We keep meeting labs that run a laser, a vacuum pump or a small process chamber and have no building cooling water. I'd like us to make a compact refrigerated recirculating chiller for them. It stands beside the instrument and pumps water or 50/50 ethylene glycol through it at a steady temperature. Plan on 1,500 a year.

It should hold any setting from -15 to +35 °C within 0.2 °C, in rooms up to 30 °C. It has to take away at least 1,000 W at 20 °C, 600 W at 0 °C and 200 W at -15 °C. We need 10 L/min with the ports joined by a short hose, and 0.8 bar against a closed valve. Customers' fittings are 1/2 NPT male, so give them two 1/2 NPT female ports at the back. It plugs into an ordinary 120 V, 60 Hz, 15 A outlet (NEMA 5-15), which allows 12 A continuously. It should carry at least 2 litres of coolant, filled from above, with the full level visible from the front.

Keep it within 300 mm wide, 700 mm deep and 550 mm high, not counting the cord and the customer's hoses, and under 45 kg empty so that two people can lift it. It runs unattended day and night, so a pinched hose or a blocked air inlet must end in a safe stop, and lost flow must sound an alarm. Labs are dusty: the user has to be able to clean the air inlet every month without tools. No opening may let a 12 mm test finger through.

**Design reasoning**

**1. What has to leave through the air**

The worst case is 1,000 W from the customer, about 750 W into the compressor and about 100 W into the pump: some 1,850 W into room air. I design for a 35 °C room, so that a dusty filter at 30 °C does not stop the unit.

The outlet gives 120 V × 12 A = 1,440 VA. Thermoelectric coolers would be quieter, but moving 1,000 W at a typical half watt of cooling per watt of supply takes 2,000 W. A 1/2 hp hermetic R404A compressor should fit the supply, though barely (section 8).

**2. Holding 0.2 °C with little liquid**

The reservoir holds 2.65 L, or 11 kJ/K. At 1,000 W it drifts 0.09 K a second and crosses the whole 0.4 K band in under 5 s. Switching the compressor on and off cannot follow that, so it runs on. A pulsed metering valve sets the refrigerant flow, and a pulsed bypass valve feeds hot gas to the evaporator at light load. Returning liquid crosses the brazed-plate evaporator before the reservoir, which evens out the pulses.

**3. Air in at the front, out behind the fan**

A condenser at the rear would put its filter behind the hoses and against the wall. I put it at the front: grille, filter, condenser, fan, then the motors.

- The condenser has 30 tube runs in three rows through 170 aluminium fins. Fin area is 170 × 2 × 0.0121 m² = 4.1 m².
- A 180 mm fan should move about 400 m³/h. That warms the air by 1,850 W / 128 W/K = 14 K.
- Air leaves by 54 louvres in each side and 51 rear slots.

**4. Two floors**

Compressor and pump stand on a 2 mm steel base. Reservoir, evaporator and valves stand on a folded deck 276 mm above the bench.

With the reservoir on the base, its full mark would be 175 mm up, below the upright pump's inlet at 207 mm, and this pump cannot prime itself. On the deck the mark is at 426.5 mm: the pump is always flooded, and the filler neck comes up under the top cover.

**5. A pump with no shaft seal**

The pump stands on its motor, so a worn shaft seal would drip glycol into the windings. I use a magnet drive through a closed wall.

- Impeller: 80 mm at 3,450 rpm, so 14.5 m/s at the tip. Half ρv² gives 1.0 bar at no flow.
- Magnets: neodymium outside, where it is dry; ferrite inside, where it is wet. Between them is a 2.5 mm wall of glass-filled polypropylene. They should slip at about 0.9 N m, against 0.23 N m for cold glycol.
- Thrust: the vanes are open on both sides beyond a 46 mm disc. I estimate 22 N left on 58 mm² of carbon, or 0.4 MPa.
- Hoses and fittings in the loop have bores of about 11 mm or more, so 10 L/min runs at 1.8 m/s.

**6. Reservoir and level**

The reservoir is blow-moulded HDPE, 130 × 146 mm inside. At 141.5 mm depth, less its corners, it holds 2.65 L. Its hose fittings are welded on from outside. A clear tube runs from it to a window in the front, where a line marks full.

**7. Keeping the refrigerant in**

All lines are copper, and their joints are brazed. A switch in the compressor's live wire opens at 31 bar and is reset by hand; I expect 27 bar in a 35 °C room. At 31 bar the expanded condenser tubes see 3.1 × 9.9 / (2 × 0.67) = 23 MPa, and their belled ends 3.1 × 10.9 / (2 × 0.6) = 28 MPa. Annealed copper is allowed about 33 MPa at 90 °C, so it carries both.

**8. Running alone on one outlet**

Compressor 9.5 A, pump 1.4 A, fan 0.7 A and one valve at 0.2 A make 11.8 A. The controller must never power both valves at once: the second would make it 12.0 A and leave nothing for the controls' 5 V supply. Below 1.9 L/min a flow switch is to stop the cooling at once; after 10 s the pump is to stop too and the alarm to sound. Neither the firmware for this nor a sounder is in the model yet. The power board lies above the condenser, 95 mm ahead of the fill well.

**9. Grille, ports and cabinet**

Three 12 N magnets hold the grille and two pins carry it. The filter comes away with it. Screws would need a tool.

The ports are brass, with flats in the panel's holes and a 32 mm hexagon outside for a second spanner.

**Making it at 1,500 a year**

- Panels, grille, base: DC01 steel, punched or laser cut, folded and powder coated. Holes and louvres stay clear of the bends.
- Deck, shroud, end plates, brackets: galvanised DX51D, folded and left bare.
- Pump body, head and impeller: moulded PP-GF30, with draft. The impeller is moulded over its magnet and bush.
- Cap (PP), fill well, handles and the grille's notch pockets (ABS): moulded.
- Reservoir: blow moulded, with rounded corners, then drilled.
- Fins: pressed with collars that set the 2 mm pitch.
- Copper lines: bent on a CNC bender, with straight ends for 8 mm brazed laps.
- Ports, tank barb and drive cup: turned.
- Filter, pads and wraps: die-cut foam.

**Bought**

Compressor, fan, pump motor, magnets, ceramic and carbon bearings, evaporator, valves, drier, accumulator, pressure and flow switches, sensors, breaker, cord, hoses, clips, feet and fasteners.

**Assembly**

1. Press nuts and studs into the sheet pieces.
2. Stack the fins, lace and expand the tubes, braze the bends, and screw the condenser to the base.
3. Fit compressor, shroud with fan, the drier and lines below the deck, and the bulkhead, then the pump.
4. Fit the deck, then evaporator, valves and cold lines. Leak test, evacuate and charge.
5. Fit pipe sensors, foam and valve bracket.
6. Fit the rear panel with its ports, then reservoir, straps and hoses.
7. Fit bezel, boards and wiring; test.
8. Glue the notch pockets into the grille. Fit sides, cover, cap and grille.

**Check against the brief**

- Cooling of 1,000, 600 and 200 W: to be tested. I expect about 1,290 W at 20 °C, 750 W at 0 °C and 260 W at -20 °C.
- -15 to +35 °C within 0.2 °C, in a 30 °C room: to be tested. There is no heater, so warming up without a load will be slow.
- 10 L/min and 0.8 bar: to be tested; worked out at 1.0 bar with no flow.
- Water and glycol: the loop is HDPE, polypropylene, EPDM, silicone, brass, stainless steel, copper, carbon, ceramic and ferrite; a long soak is to be tested.
- Two 1/2 NPT female ports at the back: met.
- 12 A: not shown. The sum is 11.8 A if the valves take turns. The 0.2 A left is 24 VA, and the controls' 5 V supply needs a few watts. The compressor's highest current must come from its maker before release, and one that draws less be chosen if the total passes 12 A; to be tested in a hot room and at light load.
- 2 litres, filled from above: met, 2.65 L at the mark.
- Full level visible from the front: met. The window shows only 8.5 mm either side of the mark, about 0.16 L.
- Size: met, 254 × 618 × 483 mm over louvres, keys, cord gland and well rim.
- Mass: met, 39.5 kg by the parts' weights. One pair of handles near the rear would sit behind the centre of mass and leave the second person the base to hold, so a second pair sits near the front, clear of the sight tube and wires.
- Safe stops and alarm: flow switch, pressure switch and motor overloads are fitted; to be tested with the controller's firmware and a sounder, once they exist. A blocked inlet opens the pressure switch, which stops only the compressor; the firmware must then stop the pump and sound the alarm, or 1,100 W goes on warming the liquid by 0.1 K a second. Lost flow stops the pump too, or it would heat the liquid shut in by a pinched hose. The 10 s delay lets it start and build pressure first; in that time its 100 W warms the 0.1 L inside it by about 3 K.
- Cleaning without tools: met; the grille pulls off at 36 N or less.
- 12 mm finger: met. The grille's two finger notches, 14 × 32 mm, would let it in, and some air past the filter. Each has a pocket behind it, 14 mm deep, which takes a fingertip and leaves only a 0.8 mm gap at the side panel; the grip stays as it is. The mesh (6.5 mm), rear slots (5 mm) and louvres (2.8 mm) keep a finger out.

Weak spots, all still open:

- The foam is 6 mm thick and there is no drip tray. Over a -15 °C tank in still 30 °C air its surface sits near 11 °C, so it sweats from about 31% humidity. Trays must catch the drips from all cold parts, the pump included, and lead them out at the back, clear of motors and mains wiring; the room for them is to be worked out.
- About 0.1 L stays inside after draining, mostly in the pump, so the unit must be flushed with glycol before storage in frost. I have yet to ask the buyer whether that will do; if not, the pump needs its own drain.
- R404A is restricted in new equipment in some markets; each one must be cleared before we sell there. The NEMA 5-15 outlet makes the US the first; if R404A is barred there, the refrigerant must change, and the compressor, valves and pressure switch with it.

**Cold drips**

The model that follows doesn't yet have the trays, and they hold up its release.

design.py (build123d, millimetres) builds the pieces and their assembly, and ends with product, the parts list, where each made piece names the folder of its shop programs. Its other words: bodies: what moves as one, the first standing still; joins: how the copies of a body hold; joints: a tree, each at 0 in the pose drawn; holds_by: the pair that keeps a setting, or hand, or load; stops: copies that meet at the end of a range; order: each copy with the way it comes from, and how far; show: about six seconds of the product at work; comes_out: pulls right out; yearly: how many are made in a year; spec: the ratings, loads, sizes and flows of such a product; harnesses: wires and cables with their ends, holds and runs, cut to length; fills: oil, gas, sand, potting or vacuum in a vessel, not drawn. Part 1 of 3:

FILE: design.py
"""Air-cooled recirculating bench chiller: rated 1290 W at 20 C, 120 V, magnet-drive pump."""
from math import radians, sin

from build123d import *
from build123d.topology import SkipClean


X, Y, Z = Vector(1, 0, 0), Vector(0, 1, 0), Vector(0, 0, 1)
UP = (Align.CENTER, Align.CENTER, Align.MIN)
CUT = Mode.SUBTRACT
BOTH = (-1, 1)

# Cabinet: its panels, lines and hoses share one origin, on the floor under the middle of the front
W, D, H, FLOOR = 246, 592, 482, 22
T, T_HEAVY = 1.2, 2  # sheet; each inside bend radius is one thickness
CLEAR_M4, NUT_HOLE, FOOT_NUT_HOLE, POST_HOLE = 4.5, 5.4, 6.4, 7.1
FRONT, BULKHEAD_Y, SEAM_Z = 30, 32, 460
CASE_Y, REAR_Y = BULKHEAD_Y - T, D - T - 0.8  # the side panels' flanges clear eight coats of powder
ROOM_Y0, ROOM_Y1, BASE_Z = BULKHEAD_Y + T, REAR_Y - T, FLOOR + T_HEAVY
FLANGE, CHASSIS_W = 16, 243
GRILLE_TOP, AIR_Z = 392.5, 211
MESH_HOLE, MESH_PITCH, MESH_COUNT = 6.5, 9, (23, 36)
NOTCH_D, NOTCH_Y = 88, 16
POCKET_WALL, POCKET_DEPTH, POCKET_H = 1.6, 14.4, 35  # the side panels' flanges close the pockets at the back
STUD_X, STUD_PITCH = 114, 153
GUIDE_D, GUIDE_L, MAGNET_POST = 7, 35, 12
FILTER_W, FILTER_H, FILTER_T = 208, 328, 10
LOUVRE_L, LOUVRE_W, LOUVRE_H = 82, 11, 4  # hoods with flat slopes
LOUVRE_PITCH, LOUVRE_COUNT, LOUVRE_Y, LOUVRE_Z = (88, 16), (3, 18), 404, 228.5
HANDLE_L, HANDLE_W, HANDLE_DEPTH, HANDLE_Y, HANDLE_Z = 90, 35, 19, (100, 513), 419  # a pair on each side of the centre of mass
HANDLE_HOLE = (83, 28)
BEZEL_Z, BEVEL_Z, BEVEL = 394.5, 473.5, 2.5
OVERLAY_W, OVERLAY_H, OVERLAY_T, OVERLAY_Z = 240, 70, 0.3, 437.5
DISPLAY, DISPLAY_SIZE, WINDOW_T = (-63, 448), (54, 21), 1
KEY, KEY_RISE, KEY_TRAVEL, KEYS = 11, 0.8, 0.25, [(-19.5, 447), (-3.5, 455), (-3.5, 440), (-3.5, 421.5)]
LAMPS = [(DISPLAY[0] + s * 33, DISPLAY[1] + k * 6.5) for s in BOTH for k in BOTH]  # they shine through the overlay's legends
LEVEL, LEVEL_SIZE = (98.5, 426.5), (6, 17)
WELL_D, WELL_HOLE, WELL_DEPTH, WELL_THROAT = 114, 108, 32, 82  # the throat lets the cover slide off its pins and lift over the cap
WELL_BARBS = 84  # the corners of this square are the well's four snap barbs

# Condenser and fan
TUBE, LINE, TAIL, TUBE_WALL, LAP, BRAZE_PLAY = 9.52, 7.94, 6.35, 0.7, 8, 0.18  # 3/8, 5/16 and 1/4 inch copper tube
TUBE_HOLE, EXPANDED = 9.85, 9.9  # the hairpins are laced loose, then expanded tight and belled
TUBE_PITCH, TUBES, ROWS = 32, 10, 3
FIN_T, FIN_PITCH, FINS, FIN_W, FIN_H = 0.15, 2, 85, 83, TUBES * TUBE_PITCH / 2  # 4.2 m2 to the air, in two blocks
COIL_X, COIL_Y, COIL_W = -5, 80, FINS * FIN_PITCH
TUBE_END, BEND_X = 95, 113  # the bells stand 14 out of the end plate, for the torch
SHROUD_Y, SHROUD_Z0, SHROUD_Z1, SHROUD_W = 150, 48, 374, COIL_W + 38
FAN, FAN_SIZE, FAN_DEPTH, FAN_BORE, FAN_HOLES = Vector(COIL_X, SHROUD_Y + T, 180), 180, 60, 172, 152

# Compressor, valves, evaporator and accumulator
COMPRESSOR, COMPRESSOR_FEET = Vector(14, 478, BASE_Z + 15), (101.6, 165)
DISCHARGE, SUCTION, PROCESS = Vector(78, 412, 170), Vector(72, 548, 170), Vector(76, 436, 222)
POST, CLIP_T, CLIP_ARM = BULKHEAD_Y, 0.8, 9  # a long standoff, a P-clip's band, and how far its screw stands from what it holds
DRIER_D, DRIER_L = 24, 100
DRIER = Vector(102, 240, FLOOR + POST + CLIP_T + DRIER_D / 2)
CUT_OUT, CUT_OUT_L, CUT_OUT_BAR = DRIER + (0, 30, 32), 52, 31  # R404A condenses at 27 bar in a room of 35 C
FEED_TEE, TEE_ARM, VALVE_IN, VALVE_OUT, YOKE, YOKE_Z = Vector(-30, 502, 350), 14, 36, 52, 15, 28
BYPASS, VALVE = (FEED_TEE + X * s * VALVE_OUT for s in BOTH)
ACCUMULATOR, ACCUMULATOR_D, ACCUMULATOR_L = Vector(-22, 553, 302), 52, 126
EVAPORATOR, EVAPORATOR_SIZE, EVAPORATOR_R = Vector(30, 433, 371), (74, 156, 55), 17
EVAPORATOR_PORTS, EVAPORATOR_STUB, SENSOR_LEAD = (40, 120), 25, 12
WATER_Y, GAS_Y = (EVAPORATOR.Y + s * EVAPORATOR_PORTS[0] / 2 for s in BOTH)
LOW_Z, HIGH_Z = (EVAPORATOR.Z + s * EVAPORATOR_PORTS[1] / 2 for s in BOTH)

# Reservoir and liquid loop
DECK_Z, DECK_X0, DECK_X1, FOAM, COLLAR_T = 276, -108, 96, 6, 8
TANK, TANK_SIZE = Vector(17.5, 297, DECK_Z + FOAM), (136, 152, 156)
TANK_R, TANK_EDGE, TANK_WALL = 20, 10, 3
NECK_D, NECK_TOP, NECK_PITCH, CAP_SKIRT = 63, 193, 4.23, 14  # 63-400 bottle neck, sized inside by the blow pin
SEAL_T, SEALED = 2, 1.6  # flat gaskets, free and squeezed
HOSE, SMALL_HOSE, BORE, BARB_L, SMALL_BARB_L = 16, 6, 12, 25, 16
CUFF_D, CUFF_L = 34, 22  # foam tape over each hose clip
NPT_MOUTH, NPT_CORE, NPT_TAPER, PIPE_PITCH = 21.22, 18.25, 1 / 16, 1.814  # 1/2 NPT to ASME B1.20.1: major at the mouth, 23/32 drill
NPT_DEPTH, RUN_OUT = 14, 3  # full threads past the 13.6 of a fitting wrenched tight
NPT_D = NPT_MOUTH - NPT_DEPTH * NPT_TAPER  # cut with its taper, and drawn plain at the major diameter of its small end
G12, G14, G14_PITCH, G18, G18_PITCH, G18_CORE, G18_DEPTH = 20.96, 13.16, 1.337, 9.73, 0.907, 8.8, 8  # ISO 228
SMALL_HOLE, SMALL_BORE, SHANK, WELD_LAND = 13.5, 3.5, 15, 6
PORT_X, PORT_D, PORT_PITCH, PORT_OUT, PORT_AF, PORT_FLATS, PORT_SHANK, PORT_NOSE = -82, 27, 1.5, 17, 32, 22, 10, 14
PROBE_BODY, PROBE_L, PROBE_AT, PROBE_D, PROBE_SEAL = 25, 38, 26, 8, 1
DRAIN_AF, DRAIN_HEAD, DRAIN_Z = 19, 14, 70

# Pump, heights from the motor's face
PUMP, PUMP_SIZE, PUMP_BOLTS, PUMP_WALL = Vector(-26, 290, 126), 104, 84, 3
MOTOR_D, MOTOR_L, MOTOR_HOLES, SHAFT_D, SHAFT_L = 84, 95, 48, 8, 22
CUP_D, CUP_HUB, CUP_Z, CUP_FLOOR, SET_SCREW_Z = 66, 22, 6, 18, 12
DRIVE_MAGNET, DRIVE_Z = (60, 46, 18), 29  # slips at 0.9 N m; cold glycol takes 0.23
DRIVEN_MAGNET, DRIVEN_Z, HUB_Z = (36, 16, 14), 33, 31.5
CAN_Z, JOINT_Z, CHAMBER_D, CHAMBER_H, PUMP_FLANGE, PUMP_PLATE = 24, 54, 88, 14, 4, 5
PEG_D, PEG_X, SLEEVE_D, NIP = 3, 46, 6, 0.2  # the nuts nip head and body before they seat on the spacers
SLEEVE_L = JOINT_Z + PUMP_FLANGE - T_HEAVY - NIP
BUSH_D, BUSH_Z, BUSH_L, THRUST_T, END_PLAY = 10, 31, 30, 1, 0.3
THRUST_Z, BOSS_Z = BUSH_Z + BUSH_L + END_PLAY + THRUST_T, BUSH_Z - END_PLAY - THRUST_T
IMPELLER_D, VANES, SPINDLE_D, SPINDLE_Z, SPINDLE_L = 80, 6, 5, 26.5, 40  # 14.5 m/s at 3450 rpm: 1.0 bar
SPINDLE_FLAT = 0.7  # keeps the spindle and both thrust washers from turning
DISC_D, VANE_GAP = 46, 1.5  # beyond the disc the vanes are open on both sides, which leaves 22 N of thrust
GROOVE_DEPTH, INLET_Z, OUTLET = 1.9, 81, Vector(-26, PUMP_SIZE / 2, 62.5)
CUP_TOP, CUP_SEAT, DISC_Z = DRIVE_Z + DRIVE_MAGNET[2], DRIVE_MAGNET[0] / 2 + 0.05, JOINT_Z + VANE_GAP
CUP_INSIDE = [(CUP_SEAT, CUP_TOP), (CUP_SEAT, DRIVE_Z), (CUP_SEAT - 2, DRIVE_Z), (CUP_SEAT - 2, SHAFT_L)]
SUPPLY_Z, PUMP_SKIRT = PUMP.Z + OUTLET.Z, (PUMP_SIZE + 2, PUMP_SIZE + 2, 11)

# Boards and power entry
# The controller's firmware is left out
BOARD_T, STANDOFF = 1.6, 10
CONTROL_SIZE, CONTROL_AT, CONTROL_HOLES = (118, 60), (-40, 433), [(-51, -24), (-51, -2), (51, -24), (51, 24)]
POWER_SIZE, POWER_AT = (160, 90), Vector(COIL_X, 100, SHROUD_Z1 - T + STANDOFF)
POWER_HOLES = [(x, s * 39) for s in BOTH for x in (-75, -30, 75)]
TERMINALS = [-61, -44, -16, 2, 20, 38]  # mains, compressor, pump, fan, metering valve, bypass valve
LINK = ["+5V", "GND", "ZERO", "COMPRESSOR", "PUMP", "FAN", "VALVE", "BYPASS"]  # the pins between the boards
INPUTS = ["PROBE", "FLOW", "FEED", "SUCTION", "CONDENSER"]  # suction less feed is the superheat; feed also guards against frost
BREAKER, BREAKER_HOLE = Vector(84, REAR_Y, 385), (22, 34)
GLAND, GLAND_D, CORD_D, PLUG = Vector(84, REAR_Y, 318), 20, 9.2, Vector(120, 850, 11)
MAINS_TIES = {name: Vector(DECK_X1 + 4.5, y, DECK_Z + 12) for name, y in (("rear", 470), ("middle", 355), ("front", 240))}
SENSOR_TIES = {name: Vector(DECK_X0 + 4.5, y, DECK_Z + 12) for name, y in (("rear", 500), ("corner", 410), ("middle", 320), ("front", 210))}
LEG_TIES = {"leg rear": PUMP + (62.5, 30, -21), "leg front": PUMP + (62.5, -35, -21)}
SHROUD_TIES, VALVE_TIE = [Vector(-99, FAN.Y + 3.5, 361), Vector(45, FAN.Y + 4.5, 335)], FEED_TEE + (30, YOKE - 2.5, 54)
TIE_BAR = 9  # a cable tie goes round the bar between two holes, or between a hole and the edge


def at(point, axis=Z, across=None):
    return Plane(Vector(point), x_dir=across, z_dir=axis).location


def pattern(place, dx, dy, nx=2, ny=2):
    return [place * spot for spot in GridLocations(dx, dy, nx, ny).local_locations]


def behind(screws, grip=2 * T, side=0):
    """The seats of the clinch nuts that take these screws, or those of one side."""
    return [place * at(Z * -grip, -Z) for place in screws if place.position.X * side >= 0]


# Fasteners: a screw's place is under its head, a stud's or standoff's on the far face of its sheet
FEET = [at((s * 106, y, FLOOR), -Z) for s in BOTH for y in (135, 525)]
RAIL_STUDS = [at((s * STUD_X, 0, AIR_Z + k * STUD_PITCH), Y) for s in BOTH for k in BOTH]
GRILLE_PINS = [at((s * STUD_X, 0, AIR_Z), Y) for s in BOTH]
# The rest of the fasteners
MAGNETS = [at((s * 70, ROOM_Y0, 382), -Y) for s in BOTH] + [at((0, ROOM_Y0, 35), -Y)]
BULKHEAD_SCREWS = [at((s * 65, BULKHEAD_Y, 35), -Y) for s in BOTH]
REAR_SCREWS = [at((s * 85, REAR_Y, 35), Y) for s in BOTH]
COIL_SCREW_X = [COIL_X + s * (COIL_W / 2 + 12) for s in BOTH]
COIL_FRONT, COIL_REAR = ([at((x, y, z), way) for z in (70, 200, 330) for x in COIL_SCREW_X] for y, way in ((BULKHEAD_Y, -Y), (FAN.Y, Y)))
COIL_FOOT = [at((x, y, FLOOR), -Z) for x in COIL_SCREW_X for y in (68, 112)]
SIDE_FRONT, SIDE_REAR = ([at((s * STUD_X, y, z), way) for s in BOTH for z in (58, 250, top)] for y, way, top in ((CASE_Y, -Y, 345), (D, Y, 440)))
COVER_SCREWS = [at((s * 70, REAR_Y + T, 469), Y) for s in BOTH]
DECK_FRONT, DECK_REAR = ([at((x, y, DECK_Z + 10), Y) for x in (-60, 50)] for y in (FAN.Y + T, REAR_Y))
FAN_SCREWS = pattern(at(FAN + Y * 5, Y), FAN_HOLES, FAN_HOLES)
HOLD_DOWNS = [at((0, TANK.Y + s * (TANK_SIZE[1] / 2 + FOAM), DECK_Z), Z, Y * s) for s in BOTH]
HOLD_DOWN_HOLES = pattern(at((11, 0, T)), 0, 24, 1)
HOLD_DOWN_SCREWS = [place * hole for place in HOLD_DOWNS for hole in HOLD_DOWN_HOLES]
BRACKET_X, VALVE_PLATE = EVAPORATOR.X + EVAPORATOR_SIZE[2] + FOAM + T_HEAVY, FEED_TEE.Y + YOKE
BRACKET_SCREWS = pattern(at((BRACKET_X - 15, EVAPORATOR.Y, DECK_Z - T), -Z, Y), 44, 0, 2, 1)
EVAPORATOR_STUDS = 60
EVAPORATOR_NUTS = pattern(at((BRACKET_X, EVAPORATOR.Y, EVAPORATOR.Z), X, Y), 0, EVAPORATOR_STUDS, 1)
VALVE_FEET = pattern(at((FEED_TEE.X, VALVE_PLATE + 15, DECK_Z + T_HEAVY)), 96, 0, 2, 1)
VALVE_SCREWS = [at(p + (0, YOKE + T_HEAVY, YOKE_Z), Y) for p in (BYPASS, VALVE)]
LINE_POST, DRIER_POST = at((87, 300, DECK_Z), -Z, X), at((DRIER.X - DRIER_D / 2 - CLIP_ARM, DRIER.Y + 62, FLOOR))
LINE_CLIP, DRIER_CLIP = (post * Pos(0, 0, POST) for post in (LINE_POST, DRIER_POST))
ACCUMULATOR_CLIP = at((ACCUMULATOR.X - ACCUMULATOR_D / 2 - FOAM - CLIP_ARM, VALVE_PLATE + T_HEAVY, 340), Y, X)
CLIP_SCREWS = [clip * Pos(0, 0, CLIP_T) for clip in (LINE_CLIP, DRIER_CLIP, ACCUMULATOR_CLIP)]
COMPRESSOR_STUDS = pattern(at((COMPRESSOR.X, COMPRESSOR.Y, FLOOR)), *COMPRESSOR_FEET)
PUMP_FEET = pattern(at((PUMP.X, PUMP.Y, BASE_Z + T_HEAVY)), 138, 80)
MOTOR_SCREWS = pattern(at(PUMP + Z * T_HEAVY), MOTOR_HOLES, MOTOR_HOLES)
HEAD_BOLTS = pattern(at(PUMP, -Z), PUMP_BOLTS, PUMP_BOLTS)
HEAD_NUTS = pattern(at(PUMP + Z * (JOINT_Z + PUMP_FLANGE)), PUMP_BOLTS, PUMP_BOLTS)
BEZEL_X = (-103, 70)
BEZEL_POSTS = [at((x, 0, z), Y) for x in BEZEL_X for z in (410, 448)]
COVER_PINS = [at((x, 0, 467), Y) for x in BEZEL_X]
CLIP_STUD = at((LEVEL[0] - SMALL_HOSE / 2 - 1.5 - CLIP_ARM, 0, 443), Y, X)
CONTROL_POSTS = [at((CONTROL_AT[0] + x, 0, CONTROL_AT[1] + z), Y) for x, z in CONTROL_HOLES]
POWER_POSTS = [at(POWER_AT + (x, y, -STANDOFF)) for x, y in POWER_HOLES]
EARTH_STUDS = [at((40, REAR_Y, 365), -Y), at((80, 360, FLOOR)), at((-100, REAR_Y, 110), -Y), at((-100, 480, FLOOR)), at((-90, 400, FLOOR))]
KEY_SEATS = [at((x, STANDOFF, z), -Y, X) for x, z in KEYS]
NUTS = {
    "Base": behind(BULKHEAD_SCREWS + REAR_SCREWS, T + T_HEAVY) + behind(PUMP_FEET, 2 * T_HEAVY),
    "Bulkhead": behind(SIDE_FRONT),
    "Rear panel": behind(SIDE_REAR, D - ROOM_Y1) + behind(COVER_SCREWS),
    "Fan shroud": behind(FAN_SCREWS, 5 + T) + behind(DECK_FRONT),
    "Deck": behind(DECK_REAR + HOLD_DOWN_SCREWS) + behind(VALVE_FEET, T + T_HEAVY),
    "Evaporator bracket": behind(BRACKET_SCREWS, T + T_HEAVY),
    "Valve bracket": behind([ACCUMULATOR_CLIP], T_HEAVY),
    **{f"{hand} end plate": behind(COIL_FRONT + COIL_REAR, side=s) + behind(COIL_FOOT, T + T_HEAVY, s) for hand, s in (("Left", -1), ("Right", 1))},
}
WIRE_HOLE, PROBE_HOLE, SIGHT_HOLE = Vector(68, 200, DECK_Z), Vector(PORT_X, REAR_Y - PROBE_AT, DECK_Z), Vector(LEVEL[0], BULKHEAD_Y, 403)

# Centre lines of the refrigerant lines and hoses
GAS_X, WATER_X = EVAPORATOR.X - EVAPORATOR_STUB + LAP, EVAPORATOR.X - FOAM - 1
NOSE_Y, SWITCH_L, SWITCH_LEAD = REAR_Y - PORT_SHANK, 58, 36
PROBE, PROBE_SEAT = Vector(PORT_X, REAR_Y - PROBE_AT, SUPPLY_Z), PORT_FLATS / 2 + PROBE_SEAL
TANK_OUTLET, TANK_INLET = at((PUMP.X, PUMP.Y, TANK.Z)), at((TANK.X - TANK_SIZE[0] / 2, 262, LOW_Z), X, Y)
SIGHT_BARB = at((49, TANK.Y - TANK_SIZE[1] / 2, 385), Y)
ELBOW_OUT, ELBOW_ARM = TANK_INLET.position.X - PORT_X, 14


def coil(row, k, x=0):
    """The axis of tube k, counted from below, in a row of the staggered condenser."""
    return Vector(x, COIL_Y + (row - 1) * TUBE_PITCH * sin(radians(60)), AIR_Z + (k + row % 2 / 2 - TUBES / 2 + 0.25) * TUBE_PITCH)


COIL_HOLES = [coil(row, k) for row in range(ROWS) for k in range(TUBES)]
FIN_HOLES = [(p.Y - COIL_Y, p.Z - AIR_Z - FIN_H / 2) for p in COIL_HOLES if p.Z > AIR_Z]
HAIRPINS = [(coil(row, k), coil(row, k + 1)) for row in range(ROWS) for k in range(0, TUBES, 2)]
RETURNS = [(coil(row, k), coil(row, k + 1)) for row in range(ROWS) for k in range(1, TUBES - 1, 2)]
RETURNS += [(coil(2, 0), coil(1, 0)), (coil(1, TUBES - 1), coil(0, TUBES - 1))]
COIL_IN, COIL_OUT, INTO_COIL = coil(2, TUBES - 1, BEND_X), coil(0, 0, BEND_X), X * (TUBE_END - LAP - BEND_X)
BEND_R, SUCTION_R, HOSE_R = TUBE_PITCH / 2, 19, 80
HAIRPIN_LEG, RETURN_LEG = 2 * TUBE_END, LAP + 2
HOT_X, HOT_Z, UNDER_DECK = LINE_POST.position.X + CLIP_ARM + LINE / 2, DECK_Z - POST - CLIP_T - LINE / 2, DECK_Z - 20
HOT_TEE, INTO_TEE = Vector(HOT_X, 255, HOT_Z), TEE_ARM - LAP
DISCHARGE_LINE = [DISCHARGE - X * LAP, (HOT_X, DISCHARGE.Y, DISCHARGE.Z), (HOT_X, DISCHARGE.Y, 92), (HOT_X, 360, 92),
                  (HOT_X, 360, HOT_Z), HOT_TEE + Y * INTO_TEE]
CONDENSER_LINE = [HOT_TEE - Y * INTO_TEE, (HOT_X, 175, HOT_Z), (BEND_X, 175, COIL_IN.Z), COIL_IN, COIL_IN + INTO_COIL]
BYPASS_LINE = [HOT_TEE - X * INTO_TEE, HOT_TEE - X * 38, (BYPASS.X, BYPASS.Y, UNDER_DECK), BYPASS - Z * (VALVE_IN - LAP)]
LIQUID_LINE = [COIL_OUT + INTO_COIL, COIL_OUT, (BEND_X, 95, 50), (BEND_X, 165, 50), DRIER - Y * 30, DRIER + Y * LAP]
RISER_LINE = [DRIER + Y * (DRIER_L - LAP), (DRIER.X, VALVE.Y, DRIER.Z), (DRIER.X, VALVE.Y, UNDER_DECK), (VALVE.X, VALVE.Y, UNDER_DECK),
              VALVE - Z * (VALVE_IN - LAP)]
FEED_LINE = [FEED_TEE - Z * INTO_TEE, (FEED_TEE.X, FEED_TEE.Y, LOW_Z), (FEED_TEE.X, GAS_Y, LOW_Z), (GAS_X, GAS_Y, LOW_Z)]
SUCTION_LINE = [(GAS_X, GAS_Y, HIGH_Z), Vector(ACCUMULATOR.X, GAS_Y, HIGH_Z), ACCUMULATOR + Z * (ACCUMULATOR_L + 30), ACCUMULATOR + Z * (ACCUMULATOR_L - LAP)]
VAPOUR_LINE = [SUCTION - Y * LAP, (SUCTION.X, 570, SUCTION.Z), (SUCTION.X, 570, 90), (102, 527, 90), (102, 527, UNDER_DECK - 4),
               (ACCUMULATOR.X, ACCUMULATOR.Y, UNDER_DECK - 4), ACCUMULATOR + Z * LAP]
PIPE_SENSORS = [at((GAS_X - 18, GAS_Y, LOW_Z), X, Z), at((SUCTION_LINE[1] * 2 + SUCTION_LINE[2]) / 3, SUCTION_LINE[2] - SUCTION_LINE[1], -X),
                at(coil(2, 4.5, TUBE_END - HAIRPIN_LEG - BEND_R), Z, Y)]
RETURN_HOSE = [(PORT_X, NOSE_Y - SWITCH_L - 1, HIGH_Z), (PORT_X, WATER_Y, HIGH_Z), (WATER_X, WATER_Y, HIGH_Z)]
TANK_HOSE = [(WATER_X, WATER_Y, LOW_Z), (PORT_X, WATER_Y, LOW_Z), (PORT_X, TANK_INLET.position.Y + ELBOW_ARM + 1, LOW_Z)]
PUMP_HOSE = [TANK_OUTLET.position - Z * (FOAM + 1), PUMP + Z * (INLET_Z + 1)]
SUPPLY_HOSE = [PUMP + OUTLET + Y, PUMP + OUTLET + Y * 52, (PORT_X, 438, SUPPLY_Z), (PORT_X, REAR_Y - PROBE_L - 1, SUPPLY_Z)]
DRAIN_HOSE = [PROBE - Z * (PROBE_SEAT + 6), PROBE - Z * 50, (PORT_X, 530, 115), (PORT_X, 530, DRAIN_Z), (PORT_X, REAR_Y - SHANK - 1, DRAIN_Z)]
SIGHT_Y = T + CLIP_T + SMALL_HOSE / 2 + 1.5
SIGHT_TUBE = [SIGHT_BARB.position - Y * (FOAM + 1), SIGHT_BARB.position - Y * 35, SIGHT_HOLE + Y * 115,
              (LEVEL[0], SIGHT_Y, SIGHT_HOLE.Z), (LEVEL[0], SIGHT_Y, 462)]


# Features
def rod(d, length, start=(0, 0, 0), axis=Z, mode=Mode.ADD):
    with Locations(at(start, axis)):
        Cylinder(d / 2, length, align=UP, mode=mode)


def block(xs, ys, zs, mode=Mode.ADD):
    with Locations([tuple(sum(span) / 2 for span in (xs, ys, zs))]):
        Box(*(abs(b - a) for a, b in (xs, ys, zs)), mode=mode)


def slab(w, h, r, z, height, taper=0, mode=Mode.ADD):
    with BuildSketch(Plane.XY.offset(z)) as outline:
        RectangleRounded(w, h, r)
    extrude(outline.sketch, height, taper=taper, mode=mode)


def hexagon(af, z, height, mode=Mode.ADD):
    with BuildSketch(Plane.XY.offset(z)) as outline:
        RegularPolygon(af / 2, 6, major_radius=False)
    extrude(outline.sketch, height, mode=mode)


def outline(points, plane):
    with BuildSketch(plane) as sketch:
        Polygon(*points, align=None)
    return sketch.sketch


def turned(points, place=Location(), mode=Mode.ADD):
    """A half section of (radius, height) points, revolved."""
    revolve(place * outline(points, Plane.XZ), Axis(place), mode=mode)


def holes(places, d):
    with Locations(*places):
        Cylinder(d / 2, 12, mode=CUT)


def tray(w, h, t=T, **flanges):
    """A sheet w x h outside, with flanges (height, length) folded up at the named sides."""
    r = 2 * t
    xs = (-w / 2 + r * ("left" in flanges), w / 2 - r * ("right" in flanges))
    ys = (-h / 2 + r * ("bottom" in flanges), h / 2 - r * ("top" in flanges))
    sides = {"right": (0, w, ys), "top": (90, h, xs), "left": (180, w, ys), "bottom": (270, h, xs)}
    with BuildPart() as sheet:
        block(xs, ys, (0, t))
        for side, (height, length) in flanges.items():
            angle, size, (a, b) = sides[side]
            plane = Plane.XZ.rotated((0, 0, angle))
            with BuildSketch(plane), Locations((size / 2 - r, r)):
                Circle(r)
                Circle(t, mode=CUT)
                Rectangle(r, r, align=(Align.MIN, Align.MAX), mode=Mode.INTERSECT)
            extrude(amount=min(length, b - a) / 2, both=True)
            with BuildSketch(plane), Locations((size / 2, r)):
                Rectangle(t, height - r, align=(Align.MAX, Align.MIN))
            extrude(amount=length / 2, both=True)
    return sheet.part


def strip(points, plane, width, t=T):
    """A folded strip: one face runs through the points, and the metal lies to their left."""
    points = [Vector(p) for p in points]
    ways = [(b - a).normalized() for a, b in zip(points, points[1:])]
    turns = list(zip(ways[:1] + ways, ways + ways[-1:]))
    back = [p + Z.cross(a + b) * (t / (1 + a.dot(b))) for p, (a, b) in zip(points, turns)]
    with BuildSketch(plane) as section:
        Polygon(*points, *reversed(back), align=None)
        for p, q, (a, b) in list(zip(points, back, turns))[1:-1]:
            for corner, r in zip((p, q) if a.cross(b).Z > 0 else (q, p), (2 * t, t)):
                fillet(section.vertices().sort_by_distance(corner)[0], r)
    extrude(section.sketch, width / 2, both=True)


def tube(path, d, bore):
    with BuildPart() as pipe:
        with BuildSketch(Plane(path @ 0, z_dir=path % 0)):
            Circle(d / 2)
            Circle(bore / 2, mode=CUT)
        sweep(path=path)
    return pipe.part


def route(points, r, short=0):
    """A centre line with rounded corners, which may stop short of its ends."""
    with BuildLine() as line:
        FilletPolyline(*points, radius=r) if len(points) > 2 else Line(*points)
    path = line.wire()
    return path.trim(short / path.length, 1 - short / path.length) if short else path


def barb(z, way, d=HOSE, length=BARB_L):
    """The outline of a beaded hose tail, from its root to its tip."""
    return [(d / 2 + dr, z + way * s) for dr, s in ((0, 0), (0, length - 6), (0.4, length - 5), (0.4, length - 4), (-0.4, length))]


def united(first, *others):
    """One solid from many repeats that meet face to face."""
    with SkipClean():
        return Part(first.fuse(*others, glue=True).solids())


def ring(d, bore, height):
    with BuildPart() as part:
        rod(d, height)
        Hole(bore / 2)
    return part.part


# Cabinet
def make_base():
    length = ROOM_Y1 - ROOM_Y0
    side, end = (22, length - 8), (22, CHASSIS_W - 8)
    with BuildPart() as base:
        add(Pos(0, ROOM_Y0 + length / 2, FLOOR) * tray(CHASSIS_W, length, T_HEAVY, left=side, right=side, top=end, bottom=end))
        holes(NUTS["Base"], NUT_HOLE)
        holes(FEET, FOOT_NUT_HOLE)
        holes(COIL_FOOT, CLEAR_M4)
        holes(COMPRESSOR_STUDS, 6)
        holes(EARTH_STUDS, 4)
        holes([DRIER_POST], POST_HOLE)
    return base.part


def make_bulkhead():
    sheet = (BULKHEAD_Y, ROOM_Y0)
    with BuildPart() as bulkhead:
        block((-120.5, 120.5), sheet, (FLOOR, SEAM_Z - 3))
        block([COIL_X + s * COIL_W / 2 for s in BOTH], sheet, (53, 369), CUT)  # air
        block((-90, 10), sheet, (400, 440), CUT)  # plugs of the control board
        block((77, 113), sheet, (416, 451), CUT)  # the sight tube's clip
        holes(NUTS["Bulkhead"], NUT_HOLE)
        holes(MAGNETS, POST_HOLE)
        holes(BULKHEAD_SCREWS + COIL_FRONT + [Pos(Y * BULKHEAD_Y) * p for p in BEZEL_POSTS], CLEAR_M4)
        holes([Pos(Y * BULKHEAD_Y) * p for p in GRILLE_PINS], GUIDE_D + 1)
        holes([at(SIGHT_HOLE, Y)], 12)
    return bulkhead.part


def make_rear_panel():
    top = H - 2.5
    with BuildPart() as panel:
        add(at((0, REAR_Y, (FLOOR + top) / 2), -Y, X) * tray(CHASSIS_W, top - FLOOR, left=(12, 400), right=(12, 400)))
        with BuildSketch(Plane.XZ.offset(-REAR_Y)):
            with Locations((20, 160)), GridLocations(48, 12, 3, 17):
                SlotOverall(40, 5)
            with Locations((BREAKER.X, BREAKER.Z)):
                Rectangle(*BREAKER_HOLE)
        extrude(amount=T, mode=CUT)
        with BuildSketch(*[Plane((PORT_X, REAR_Y, z), X, -Y) for z in (SUPPLY_Z, HIGH_Z)]):  # flats keep the ports from turning
            Circle(PORT_D / 2 + 0.25)
            Rectangle(2 * PORT_D, PORT_FLATS + 0.3, mode=Mode.INTERSECT)
        extrude(amount=T, mode=CUT)
        holes(NUTS["Rear panel"], NUT_HOLE)
        holes(REAR_SCREWS + DECK_REAR, CLEAR_M4)
        holes([at((PORT_X, REAR_Y, DRAIN_Z), Y)], SMALL_HOLE)
        holes([at(GLAND, Y)], GLAND_D + 0.5)
        holes(EARTH_STUDS, 4)
    return panel.part


def side_blank(side):
    """A side panel before its louvres are formed; side is 1 on the right, -1 on the left."""
    length, height = D - CASE_Y, SEAM_Z - FLOOR
    upright = (FLANGE, height - 4 * T)
    with BuildPart() as panel:
        add(at((side * W / 2, CASE_Y + length / 2, FLOOR + height / 2), X * -side, Y * -side)
            * tray(length, height, left=upright, right=upright, top=(10, length - 32)))
        with Locations(*[(side * W / 2, y, HANDLE_Z) for y in HANDLE_Y]):
            Box(2 * T, *HANDLE_HOLE, mode=CUT)
        holes(SIDE_FRONT + SIDE_REAR, CLEAR_M4)
        holes([Pos(Y * CASE_Y) * p for p in GRILLE_PINS], GUIDE_D + 1.5)
    return panel.part


def make_side(side):
    l, w, h = LOUVRE_L / 2, LOUVRE_W / 2, LOUVRE_H
    with BuildPart() as hood:
        extrude(outline([(-w, 0), (w, 0), (-w, h)], Plane.YZ), l, both=True)
        extrude(outline([(-l, 0), (l, 0), (l - h, h), (h - l, h)], Plane.XZ), w, both=True, mode=Mode.INTERSECT)
    with BuildPart() as panel:
        add(side_blank(side))
        for x, mode in ((W / 2, Mode.ADD), (W / 2 - T, CUT)):
            with Locations(at((side * x, LOUVRE_Y, LOUVRE_Z), X * side, Y * side)), GridLocations(*LOUVRE_PITCH, *LOUVRE_COUNT):
                add(hood.part, mode=mode)
    return panel.part


def make_right_side():
    return make_side(1)


def make_left_side():  # mirrors the right
    return make_side(-1)


def make_cover():
    length, drop = REAR_Y + T - CASE_Y, H - SEAM_Z - 0.5
    side, end = (drop, length), (H - SEAM_Z + 2 * T, W - 4 * T)  # the ends stand on the side panels' flanges
    with BuildPart() as cover:
        add(at((0, CASE_Y + length / 2, H), -Z, X) * tray(W, length, left=side, right=side, top=end, bottom=end))
        holes([at((TANK.X, TANK.Y, H))], WELL_HOLE)
        holes(COVER_SCREWS, CLEAR_M4)
        holes([Pos(Y * CASE_Y) * p for p in COVER_PINS], CLEAR_M4 + 1)
    return cover.part


def grille_blank():
    height = GRILLE_TOP - FLOOR
    side, brow, sill = (FRONT, height), (14, W - 4 * T), (FRONT, W - 4 * T)  # the sill keeps air from passing under the filter
    with BuildPart() as grille:
        add(at((0, 0, FLOOR + height / 2), Y, -X) * tray(W, height, left=side, right=side, top=brow, bottom=sill))
        holes([at((s * W / 2, NOTCH_Y + NOTCH_D / 2, GRILLE_TOP), X) for s in BOTH], NOTCH_D)  # finger notches
        holes(RAIL_STUDS + GRILLE_PINS, 4)
    return grille.part


def make_grille():
    w, h = (count * MESH_PITCH for count in MESH_COUNT)
    with BuildPart() as row:
        with BuildSketch():
            Rectangle(w, MESH_PITCH)
            with GridLocations(MESH_PITCH, 0, MESH_COUNT[0], 1):
                Rectangle(MESH_HOLE, MESH_HOLE, mode=CUT)
        extrude(amount=T)
    with BuildPart() as border:
        add(grille_blank())
        block((-w / 2, w / 2), (0, T), (AIR_Z - h / 2, AIR_Z + h / 2), CUT)
    return united(border.part, *[p * row.part for p in pattern(at(Z * AIR_Z, Y, X), 0, MESH_PITCH, 1, MESH_COUNT[1])])


def make_filter_frame():  # its bars back the mat against the fan's pull
    half = [(STUD_X + 6, 0), (FILTER_W / 2 + 0.3, 0), (FILTER_W / 2 + 0.3, FILTER_T - 0.5)]
    with BuildPart() as frame:
        strip([(-x, z) for x, z in half] + half[::-1], Plane.XZ, FILTER_H)
        with GridLocations(0, 80, 1, 4):
            Box(FILTER_W - 24, 74, 3 * FILTER_T, mode=CUT)
        holes(pattern(Location(), 2 * STUD_X, STUD_PITCH, 2, 3), CLEAR_M4 + 0.5)
    return frame.part


def make_air_filter():
    with BuildPart() as mat:
        slab(FILTER_W, FILTER_H, 3, 0, FILTER_T)
    return mat.part


def make_bezel():
    r, edge = 2 * T, W / 2 - 2 * T
    z0, z1 = BEZEL_Z + r + 0.6, BEVEL_Z - 1
    with BuildPart() as bezel:
        strip([(FRONT, H), (BEVEL, H), (0, BEVEL_Z), (0, BEZEL_Z), (FRONT - 2, BEZEL_Z)], Plane.YZ, W - 3.6)
        for s in BOTH:
            block((s * edge, s * W), (0, T), (z0, z1), CUT)  # corner reliefs
        cheek = (FRONT, z1 - z0 - r)
        add(at((0, 0, (z0 + z1) / 2), Y, X) * tray(W, z1 - z0, left=cheek, right=cheek))
        for x in (-W / 2, W / 2 - T):
            extrude(outline([(r, BEZEL_Z), (FRONT, BEZEL_Z), (FRONT, H), (r + 1, H), (r, H - 2)], Plane.YZ.offset(x)), T, dir=X)
        with BuildSketch(Plane.XZ):
            for centre, (w, h) in ((DISPLAY, DISPLAY_SIZE), (LEVEL, LEVEL_SIZE)):
                with Locations(centre):
                    Rectangle(w + 4, h + 4)
            with Locations(*LAMPS):
                Circle(2.25)
            with Locations(*KEYS):
                Rectangle(KEY + 1, KEY + 1)
        extrude(amount=-T, mode=CUT)
        holes(BEZEL_POSTS, POST_HOLE)
        holes(CONTROL_POSTS, 4.2)
        holes(COVER_PINS + [CLIP_STUD], 4)
    return bezel.part


def overlay_blank():
    with BuildPart() as overlay:
        with BuildSketch():
            with Locations((0, OVERLAY_Z)):
                RectangleRounded(OVERLAY_W, OVERLAY_H, 0.5)
            for centre, size in ((DISPLAY, DISPLAY_SIZE), (LEVEL, LEVEL_SIZE)):
                with Locations(centre):
                    RectangleRounded(*size, 1, mode=CUT)
        extrude(amount=OVERLAY_T)
    return overlay.part


def key_pillow():
    with BuildPart() as pillow:
        slab(KEY, KEY, 1 + KEY_RISE, 0, KEY_RISE, 45)
    return pillow.part


def make_overlay():
    with BuildPart() as overlay:
        add(overlay_blank())
        for z, mode in ((OVERLAY_T, Mode.ADD), (0, CUT)):  # embossed keys
            add([Pos(*key, z) * key_pillow() for key in KEYS], mode=mode)
    return overlay.part


def make_key():  # a switch's cap, behind the overlay
    with BuildPart() as key:
        rod(3.5, 4, Z * 2.5)
        rod(7, STANDOFF + KEY_RISE - 6.6, Z * 6.5)
    return key.part


def pane(w, h):
    with BuildPart() as sheet:
        slab(w + 3, h + 3, 0.5, 0, WINDOW_T)
    return sheet.part


def make_display_filter():
    return pane(*DISPLAY_SIZE)


def make_level_window():
    with BuildPart() as window:
        add(pane(*LEVEL_SIZE))
        with Locations(Z * WINDOW_T):
            Box(LEVEL_SIZE[0], 0.2, 0.6, mode=CUT)  # the full mark
    return window.part


def make_handle():
    l, w = (size - 0.5 for size in HANDLE_HOLE)
    with BuildPart() as handle:
        slab(HANDLE_L, HANDLE_W, 2, 0, 2, 2)
        slab(l, w, 3, 0, -HANDLE_DEPTH, 1.5)
        for s in BOTH:  # snap barbs
            barb_section = [(w / 2 - 1, -T - 0.3), (w / 2 + 1, -T - 0.3), (w / 2 + 1, -2.3), (w / 2 - 1, -8)]
            extrude(outline([(s * y, z) for y, z in barb_section], Plane.YZ), 15, both=True)
        slab(l - 4, w - 4, 1.5, 2, -HANDLE_DEPTH, 1.5, CUT)
    return handle.part


def make_notch_pocket():  # keeps a finger, and air, from passing through a notch of the grille
    w = FRONT - NOTCH_Y
    with BuildPart() as pocket:
        slab(2 * (w + POCKET_WALL), POCKET_H, 3, 0, -POCKET_DEPTH, 1.5)
        block((-w - 8, -w - POCKET_WALL / 2), (-15, 15), (-POCKET_WALL, 0))  # a land for the glue
        slab(2 * w, POCKET_H - 2 * POCKET_WALL, 1.5, 0, POCKET_WALL - POCKET_DEPTH, 1.5, CUT)
        block((0, 2 * w), (-POCKET_H, POCKET_H), (-POCKET_H, POCKET_H), CUT)
    return pocket.part


def make_fill_well():
    r, floor, neck = WELL_HOLE / 2 - 0.25, -WELL_DEPTH, WELL_THROAT / 2
    with BuildPart() as well:
        turned([(r - 0.4, -5), (r + 0.8, -2.1), (r + 0.8, -T - 0.5), (r - 0.4, -T - 0.2)])
        Box(WELL_BARBS, WELL_BARBS, WELL_DEPTH, mode=Mode.INTERSECT)
        turned([(WELL_D / 2, 0), (WELL_D / 2, 1), (r - 1.6, 1), (r - 3.6, floor + 3), (r - 5, floor + 1.6), (neck, floor + 1.6), (neck, floor),
                (r - 4.4, floor), (r - 2, floor + 2.4), (r, 0)])
    return well.part


def make_well_seal():  # a collar on the neck, on which the well presses and slides
    return ring(WELL_THROAT + 20, NECK_D - 3, COLLAR_T)


def make_cap():
    r, top = NECK_D / 2, SEALED + 2.5
    with BuildPart() as cap:
        with BuildSketch(Plane.XZ):
            with BuildLine():
                Polyline((r - 5, top - 0.5), (r - 3, top + 1), (r + 1, top + 1), (r + 2.2, top), (r + 2.5, 2 - CAP_SKIRT),
                         (r + 3.5, 2 - CAP_SKIRT), (r + 3.5, -CAP_SKIRT), (r, -CAP_SKIRT), (r, SEALED), (r - 5, SEALED))
                TangentArc((0, top + 1.5), (r - 5, top - 0.5), tangent=(1, 0))
                TangentArc((0, SEALED + 2), (r - 5, SEALED), tangent=(1, 0))
                Line((0, SEALED + 2), (0, top + 1.5))
            make_face()
        revolve(axis=Axis.Z)
        with Locations((0, 0, -CAP_SKIRT)), PolarLocations(r + 2.1, 24):  # grip ribs
            Cone(1.2, 0.8, CAP_SKIRT + 3, align=UP)
        Hole(0.75)  # lets the coolant expand and the gauge read true
    return cap.part


def make_cap_gasket():
    return ring(NECK_D + 0.6, NECK_D - 10, SEAL_T)


# Chassis
def make_end_plate(side, nuts):
    depth, height = SHROUD_Y - ROOM_Y0, SHROUD_Z1 - BASE_Z
    x, upright = COIL_X + side * COIL_W / 2, ((SHROUD_W - COIL_W) / 2, 300)
    with BuildPart() as plate:
        add(at((x, ROOM_Y0 + depth / 2, BASE_Z + height / 2), X * side, Y * side)
            * tray(depth, height, left=upright, right=upright, bottom=(upright[0], 72)))
        holes([at(p + X * x, X) for p in COIL_HOLES], TUBE_HOLE)
        holes(nuts, NUT_HOLE)
    return plate.part


def make_right_end_plate():
    return make_end_plate(1, NUTS["Right end plate"])


def make_left_end_plate():
    return make_end_plate(-1, NUTS["Left end plate"])


def make_shroud():
    between = (FAN.Y - ROOM_Y0 - 2, COIL_W - 1)
    with BuildPart() as shroud:
        add(at((COIL_X, FAN.Y, (SHROUD_Z0 + SHROUD_Z1) / 2), -Y, X) * tray(SHROUD_W, SHROUD_Z1 - SHROUD_Z0, top=between, bottom=between))
        holes([at(FAN, Y)], FAN_BORE)
        holes(COIL_REAR + [at(tie + X * s * TIE_BAR / 2, Y) for tie in SHROUD_TIES for s in BOTH], CLEAR_M4)
        holes(POWER_POSTS, 4.2)
        holes(NUTS["Fan shroud"], NUT_HOLE)
    return shroud.part


def make_deck():
    width, length = DECK_X1 - DECK_X0, ROOM_Y1 - FAN.Y
    side, end = (FLANGE, length - 4 * T), (FLANGE + 2, width - 4 * T)
    with BuildPart() as deck:
        add(Pos(DECK_X0 + width / 2, FAN.Y + length / 2, DECK_Z - T) * tray(width, length, left=side, right=side, top=end, bottom=end))
        holes([at(tie - Z * TIE_BAR / 2, X) for tie in (*MAINS_TIES.values(), *SENSOR_TIES.values())], CLEAR_M4)
        holes([at((PUMP.X, PUMP.Y, DECK_Z))], CUFF_D + 2)
        holes([LINE_POST], POST_HOLE)
        holes([at((p.X, p.Y, DECK_Z)) for p in (WIRE_HOLE, PROBE_HOLE, BYPASS, VALVE, ACCUMULATOR)], 22)
        holes(DECK_FRONT + BRACKET_SCREWS, CLEAR_M4)
        holes(NUTS["Deck"], NUT_HOLE)
    return deck.part


def make_hold_down():
    lip = TANK_SIZE[2] + 2 * FOAM - 1.5  # squeezes the foam
    with BuildPart() as strap:
        strip([(-28, lip), (0, lip), (0, 0), (18, 0)], Plane.XZ, 40)
        holes(HOLD_DOWN_HOLES, CLEAR_M4)
    return strap.part


def make_evaporator_bracket():
    with BuildPart() as bracket:
        strip([(BRACKET_X - 24, DECK_Z), (BRACKET_X, DECK_Z), (BRACKET_X, EVAPORATOR.Z + 42)], Plane.XZ.offset(-EVAPORATOR.Y), 64, T_HEAVY)
        holes(NUTS["Evaporator bracket"], NUT_HOLE)
        holes(EVAPORATOR_NUTS, 6.6)
    return bracket.part


def make_valve_bracket():
    section = [(VALVE_PLATE, VALVE_TIE.Z + 3), (VALVE_PLATE, DECK_Z), (VALVE_PLATE + 23, DECK_Z)]
    with BuildPart() as bracket:
        strip(section, Plane.YZ.offset(FEED_TEE.X), 2 * VALVE_OUT + 20, T_HEAVY)
        holes(VALVE_FEET + VALVE_SCREWS + [at(VALVE_TIE - Z * TIE_BAR / 2, Y)], CLEAR_M4)
        holes(NUTS["Valve bracket"], NUT_HOLE)
    return bracket.part


def make_pump_bracket():
    half = [(78, BASE_Z), (56, BASE_Z), (56, PUMP.Z)]
    with BuildPart() as bracket:
        strip([(PUMP.X - x, z) for x, z in half] + [(PUMP.X + x, z) for x, z in reversed(half)], Plane.XZ.offset(-PUMP.Y), PUMP_SIZE + 4, T_HEAVY)
        holes(PUMP_FEET + MOTOR_SCREWS + HEAD_BOLTS, CLEAR_M4)
        holes([at(PUMP)], 26.2)
        holes([at(tie + (-5, 0, s * TIE_BAR / 2), X) for tie in LEG_TIES.values() for s in BOTH], CLEAR_M4)
        holes([at(PUMP + X * s * PEG_X) for s in BOTH], PEG_D + 0.3)
    return bracket.part


# Refrigerant circuit
def make_fin_block():
    with BuildPart() as stack:
        with Locations(*[Z * k * FIN_PITCH for k in range(FINS)]):
            Box(FIN_W, FIN_H, FIN_T, align=UP)
        with Locations(*FIN_HOLES):
            Cylinder(TUBE_HOLE / 2 + FIN_T, (FINS - 1) * FIN_PITCH + FIN_T, align=UP)  # collars
            Hole(TUBE_HOLE / 2)
    return stack.part


def u_tube(leg):
    with BuildLine() as path:
        Line((-BEND_R, 0, 0), (-BEND_R, 0, leg))
        ThreePointArc((-BEND_R, 0, leg), (0, 0, leg + BEND_R), (BEND_R, 0, leg))
        Line((BEND_R, 0, leg), (BEND_R, 0, 0))
    return tube(path.wire(), TUBE, TUBE - 2 * TUBE_WALL)


def copper(points, d=LINE, r=BEND_R):
    return tube(route(points, r), d, d - 2 * TUBE_WALL)


def make_hairpin():
    bell, end = (TUBE + BRAZE_PLAY) / 2 + 0.6, HAIRPIN_LEG - 1
    leg = [(bell, 0.6, 0), (bell, 0.6, LAP), (EXPANDED / 2, 0.67, LAP + 2), (EXPANDED / 2, 0.67, end - 2), (TUBE / 2, TUBE_WALL, end)]
    with BuildPart() as hairpin:
        add(Pos(0, 0, end) * u_tube(1))
        for s in BOTH:
            turned([(r, z) for r, _, z in leg] + [(r - wall, z) for r, wall, z in reversed(leg)], Pos(X * s * BEND_R))
    return hairpin.part


def make_return_bend():
    return u_tube(RETURN_LEG)


def make_discharge_line():
    return copper(DISCHARGE_LINE)


def make_condenser_line():
    return copper(CONDENSER_LINE, TUBE)


def make_bypass_line():
    return copper(BYPASS_LINE)


def make_liquid_line():
    return copper(LIQUID_LINE, TUBE)


def make_riser_line():
    return copper(RISER_LINE)


def make_feed_line():
    return copper(FEED_LINE, TUBE)


def make_suction_line():
    return copper(SUCTION_LINE, TUBE, SUCTION_R)


def make_vapour_line():
    return copper(VAPOUR_LINE, TUBE, SUCTION_R)


# Reservoir and insulation
def tank_form(inset=0):
    w, d, h = (size - 2 * inset for size in TANK_SIZE)
    with BuildPart() as form:
        slab(w, d, TANK_R - inset, inset, h)
        fillet(form.edges().filter_by(Plane.XY), TANK_EDGE - inset)
        rod(NECK_D - 2 * inset, NECK_TOP - h, Z * h)
        fillet(form.edges(Select.LAST).filter_by(GeomType.CIRCLE).sort_by(Axis.Z)[0], 3 + inset)
    return form.part


def make_reservoir():
    with BuildPart() as tank:
        add(tank_form())
        add(tank_form(TANK_WALL), mode=CUT)
        holes([Pos(-TANK) * p for p in (TANK_OUTLET, TANK_INLET)], HOSE)
        holes([Pos(-TANK) * SIGHT_BARB], SMALL_HOSE)
    return tank.part


def wrap(w, d, r, height):
    """A foam sheet laid round a body, with its seam at one side."""
    with BuildPart() as jacket:
        slab(w + 2 * FOAM, d + 2 * FOAM, r + FOAM, 0, height)
        slab(w, d, r, 0, height, mode=CUT)
        block((-w, 0), (-0.25, 0.25), (0, height), CUT)
    return jacket.part


def pad(w, d, r, openings):
    with BuildPart() as sheet:
        slab(w + 2 * FOAM, d + 2 * FOAM, r + FOAM, 0, FOAM)
        for centre, size in openings:
            rod(size, FOAM, centre, mode=CUT)
    return sheet.part


def make_tank_wrap():
    with BuildPart() as jacket:
        add(wrap(*TANK_SIZE[:2], TANK_R, TANK_SIZE[2]))
        for place, d in ((TANK_INLET, HOSE), (SIGHT_BARB, SMALL_HOSE)):
            holes([Pos(-TANK) * place * Pos(0, 0, -FOAM / 2)], d + 2 * WELD_LAND)
    return jacket.part


def make_tank_floor_pad():
    return pad(*TANK_SIZE[:2], TANK_R, [((PUMP.X - TANK.X, PUMP.Y - TANK.Y), HOSE + 2 * WELD_LAND)])


def make_tank_top_pad():
    return pad(*TANK_SIZE[:2], TANK_R, [((0, 0), NECK_D + 7)])


def make_evaporator_wrap():
    return wrap(*EVAPORATOR_SIZE[:2], EVAPORATOR_R, EVAPORATOR_SIZE[2])


def make_evaporator_front_pad():
    return pad(*EVAPORATOR_SIZE[:2], EVAPORATOR_R, [(p.position, 17) for p in pattern(Location(), *EVAPORATOR_PORTS)])


def make_evaporator_back_pad():
    return pad(*EVAPORATOR_SIZE[:2], EVAPORATOR_R, [((0, s * EVAPORATOR_STUDS / 2), 15) for s in BOTH])


def make_pump_wrap():
    with BuildPart() as jacket:
        add(Pos(0, 0, T_HEAVY) * wrap(*PUMP_SKIRT, INLET_Z + 1 - T_HEAVY))
        rod(CUFF_D - 4, 2 * FOAM, OUTLET, Y, CUT)
    return jacket.part


def make_pump_top_pad():
    return pad(*PUMP_SKIRT, [((0, 0), CUFF_D)])


def line_sleeve(points, r, sensor=None):
    with BuildPart() as foam:
        add(tube(route(points, r, LAP + 1), TUBE + 2 * FOAM, TUBE))
        if sensor:
            add(sensor * make_pipe_sensor(), mode=CUT)
    return foam.part


def make_accumulator_sleeve():
    r = ACCUMULATOR_D / 2 + FOAM
    return round_part([(r, 0), *ACCUMULATOR_SHELL, (r, ACCUMULATOR_L)])


def make_valve_sleeve():
    with BuildPart() as foam:
        block((VALVE_OUT - YOKE, VALVE_OUT + YOKE), (-YOKE, YOKE), (-16, 14))
        block((-TEE_ARM, VALVE_OUT), (-11, 11), (-TEE_ARM - 1, 11))
        block((VALVE_OUT - 11, VALVE_OUT + 11), (-11, 11), (-12, 12), CUT)
        rod(12, 40, (VALVE_OUT, 0, -20), mode=CUT)
        rod(TUBE, VALVE_OUT + TEE_ARM, X * -TEE_ARM, X, CUT)
        rod(11.2, 20, axis=-Z, mode=CUT)
    return foam.part


def make_elbow_sleeve():
    r = HOSE / 2 + FOAM
    with BuildPart() as foam:
        block((-r, ELBOW_ARM + 1), (-r, r), (-FOAM, -ELBOW_OUT - r))
        rod(HOSE + 2, ELBOW_OUT + HOSE / 2 + 1, axis=-Z, mode=CUT)
        rod(HOSE, 2 * r, Z * -ELBOW_OUT, X, CUT)
    return foam.part


def port_sleeve(length, hole, hole_at):
    with BuildPart() as foam:
        rod(PORT_AF + 14, length - T, Z * -T, -Z)
        rod(PORT_AF + 2, PORT_SHANK, axis=-Z, mode=CUT)
        Hole(13)
        rod(hole, 60, (0, -30, -hole_at), Y, CUT)
    return foam.part


def make_cuff():
    with BuildPart() as foam:
        add(Pos(0, 0, -2) * ring(CUFF_D, HOSE + 6, CUFF_L))
        add(hose_clip(21, 7), mode=CUT)
    return foam.part


# Fittings
def shank(d, z, length, pitch):
    """The outline of a male thread that runs down from a shoulder at z, with its relief and chamfer."""
    r, root = d / 2, round(d / 2 - 0.7 * pitch, 1)
    return [(root, z), (root, z - 3), (r, z - 3), (r, z - length + r - root), (root, z - length)]


PORT_CHAMFER = [(NPT_CORE / 2 + 1.8, PORT_OUT), (NPT_CORE / 2, PORT_OUT - 1.8)]
PORT_OUTLINE = shank(PORT_D, 0, PORT_SHANK, PORT_PITCH)

NOSE_OUTLINE = shank(G12, -PORT_SHANK, PORT_NOSE, PIPE_PITCH)
PROBE_OUTLINE = [(PROBE_BODY / 2, -PORT_SHANK), (PROBE_BODY / 2, 1 - PROBE_L), (PROBE_BODY / 2 - 1, -PROBE_L)] + barb(-PROBE_L, -1)
DRAIN_OUTLINE = shank(G14, 0, SHANK, G14_PITCH) + barb(-SHANK, -1, SMALL_HOSE, SMALL_BARB_L)


def spigot(points, place=Location(), mode=Mode.ADD):
    turned([(0, points[0][1]), *points, (0, points[-1][1])], place, mode)


def tapped(d, core, z, depth):
    """A blind pipe thread that runs down from z, over its tap drill."""
    rod(d, depth, Z * z, -Z, CUT)
    rod(core, depth + RUN_OUT, Z * z, -Z, CUT)


def process_port(nose):
    with BuildPart() as port:
        spigot(PORT_OUTLINE)
        spigot(nose)
        Box(PORT_AF, PORT_FLATS, 4 * PROBE_L, mode=Mode.INTERSECT)
        hexagon(PORT_AF, 0, PORT_OUT)  # outside, for a second spanner
        Hole(BORE / 2)
        tapped(NPT_D, NPT_CORE, PORT_OUT, NPT_DEPTH)  # 1/2 NPT female
        spigot(PORT_CHAMFER, mode=CUT)
    return port.part


def make_return_port():  # the flow switch screws home on its shoulder, over a gasket at its tip
    return process_port(NOSE_OUTLINE)


def make_supply_port():
    with BuildPart() as port:
        add(process_port(PROBE_OUTLINE))
        rod(PROBE_D, PORT_FLATS, (0, -PORT_FLATS / 2, -PROBE_AT), Y, CUT)  # M8 x 1 for probe and drain, which seal on the flats
    return port.part


def weld_flange(d):
    """The outline of a pilot and a flange that are spin welded to the reservoir from outside."""
    return [(d / 2 - 0.1, TANK_WALL), (d / 2 - 0.1, 0), (d / 2 + WELD_LAND, 0), (d / 2 + WELD_LAND, -FOAM)]


def weld_barb(d, bore, length):
    with BuildPart() as fitting:
        spigot(weld_flange(d) + barb(-FOAM, -1, d, length))
        Hole(bore / 2)
    return fitting.part


def make_tank_barb():
    return weld_barb(HOSE, BORE - 1, BARB_L)


def make_sight_barb():
    return weld_barb(SMALL_HOSE, SMALL_BORE - 1, SMALL_BARB_L)


def make_tank_elbow():
    with BuildPart() as elbow:
        spigot(weld_flange(HOSE))
        rod(HOSE + 2, ELBOW_OUT + HOSE / 2 + 1, axis=-Z)
        spigot([(HOSE / 2, 0), *barb(ELBOW_ARM, 1)[1:]], at(Z * -ELBOW_OUT, X))
        rod(BORE + 0.5, ELBOW_OUT + TANK_WALL + BORE / 2 + 0.5, Z * TANK_WALL, -Z, CUT)
        rod(BORE - 1, ELBOW_ARM + BARB_L, Z * -ELBOW_OUT, X, CUT)
    return elbow.part


def make_small_bulkhead():
    with BuildPart() as fitting:
        hexagon(DRAIN_AF, 0, DRAIN_HEAD)
        spigot(DRAIN_OUTLINE)
        Hole(SMALL_BORE / 2)
        tapped(G18, G18_CORE, DRAIN_HEAD, G18_DEPTH)
    return fitting.part
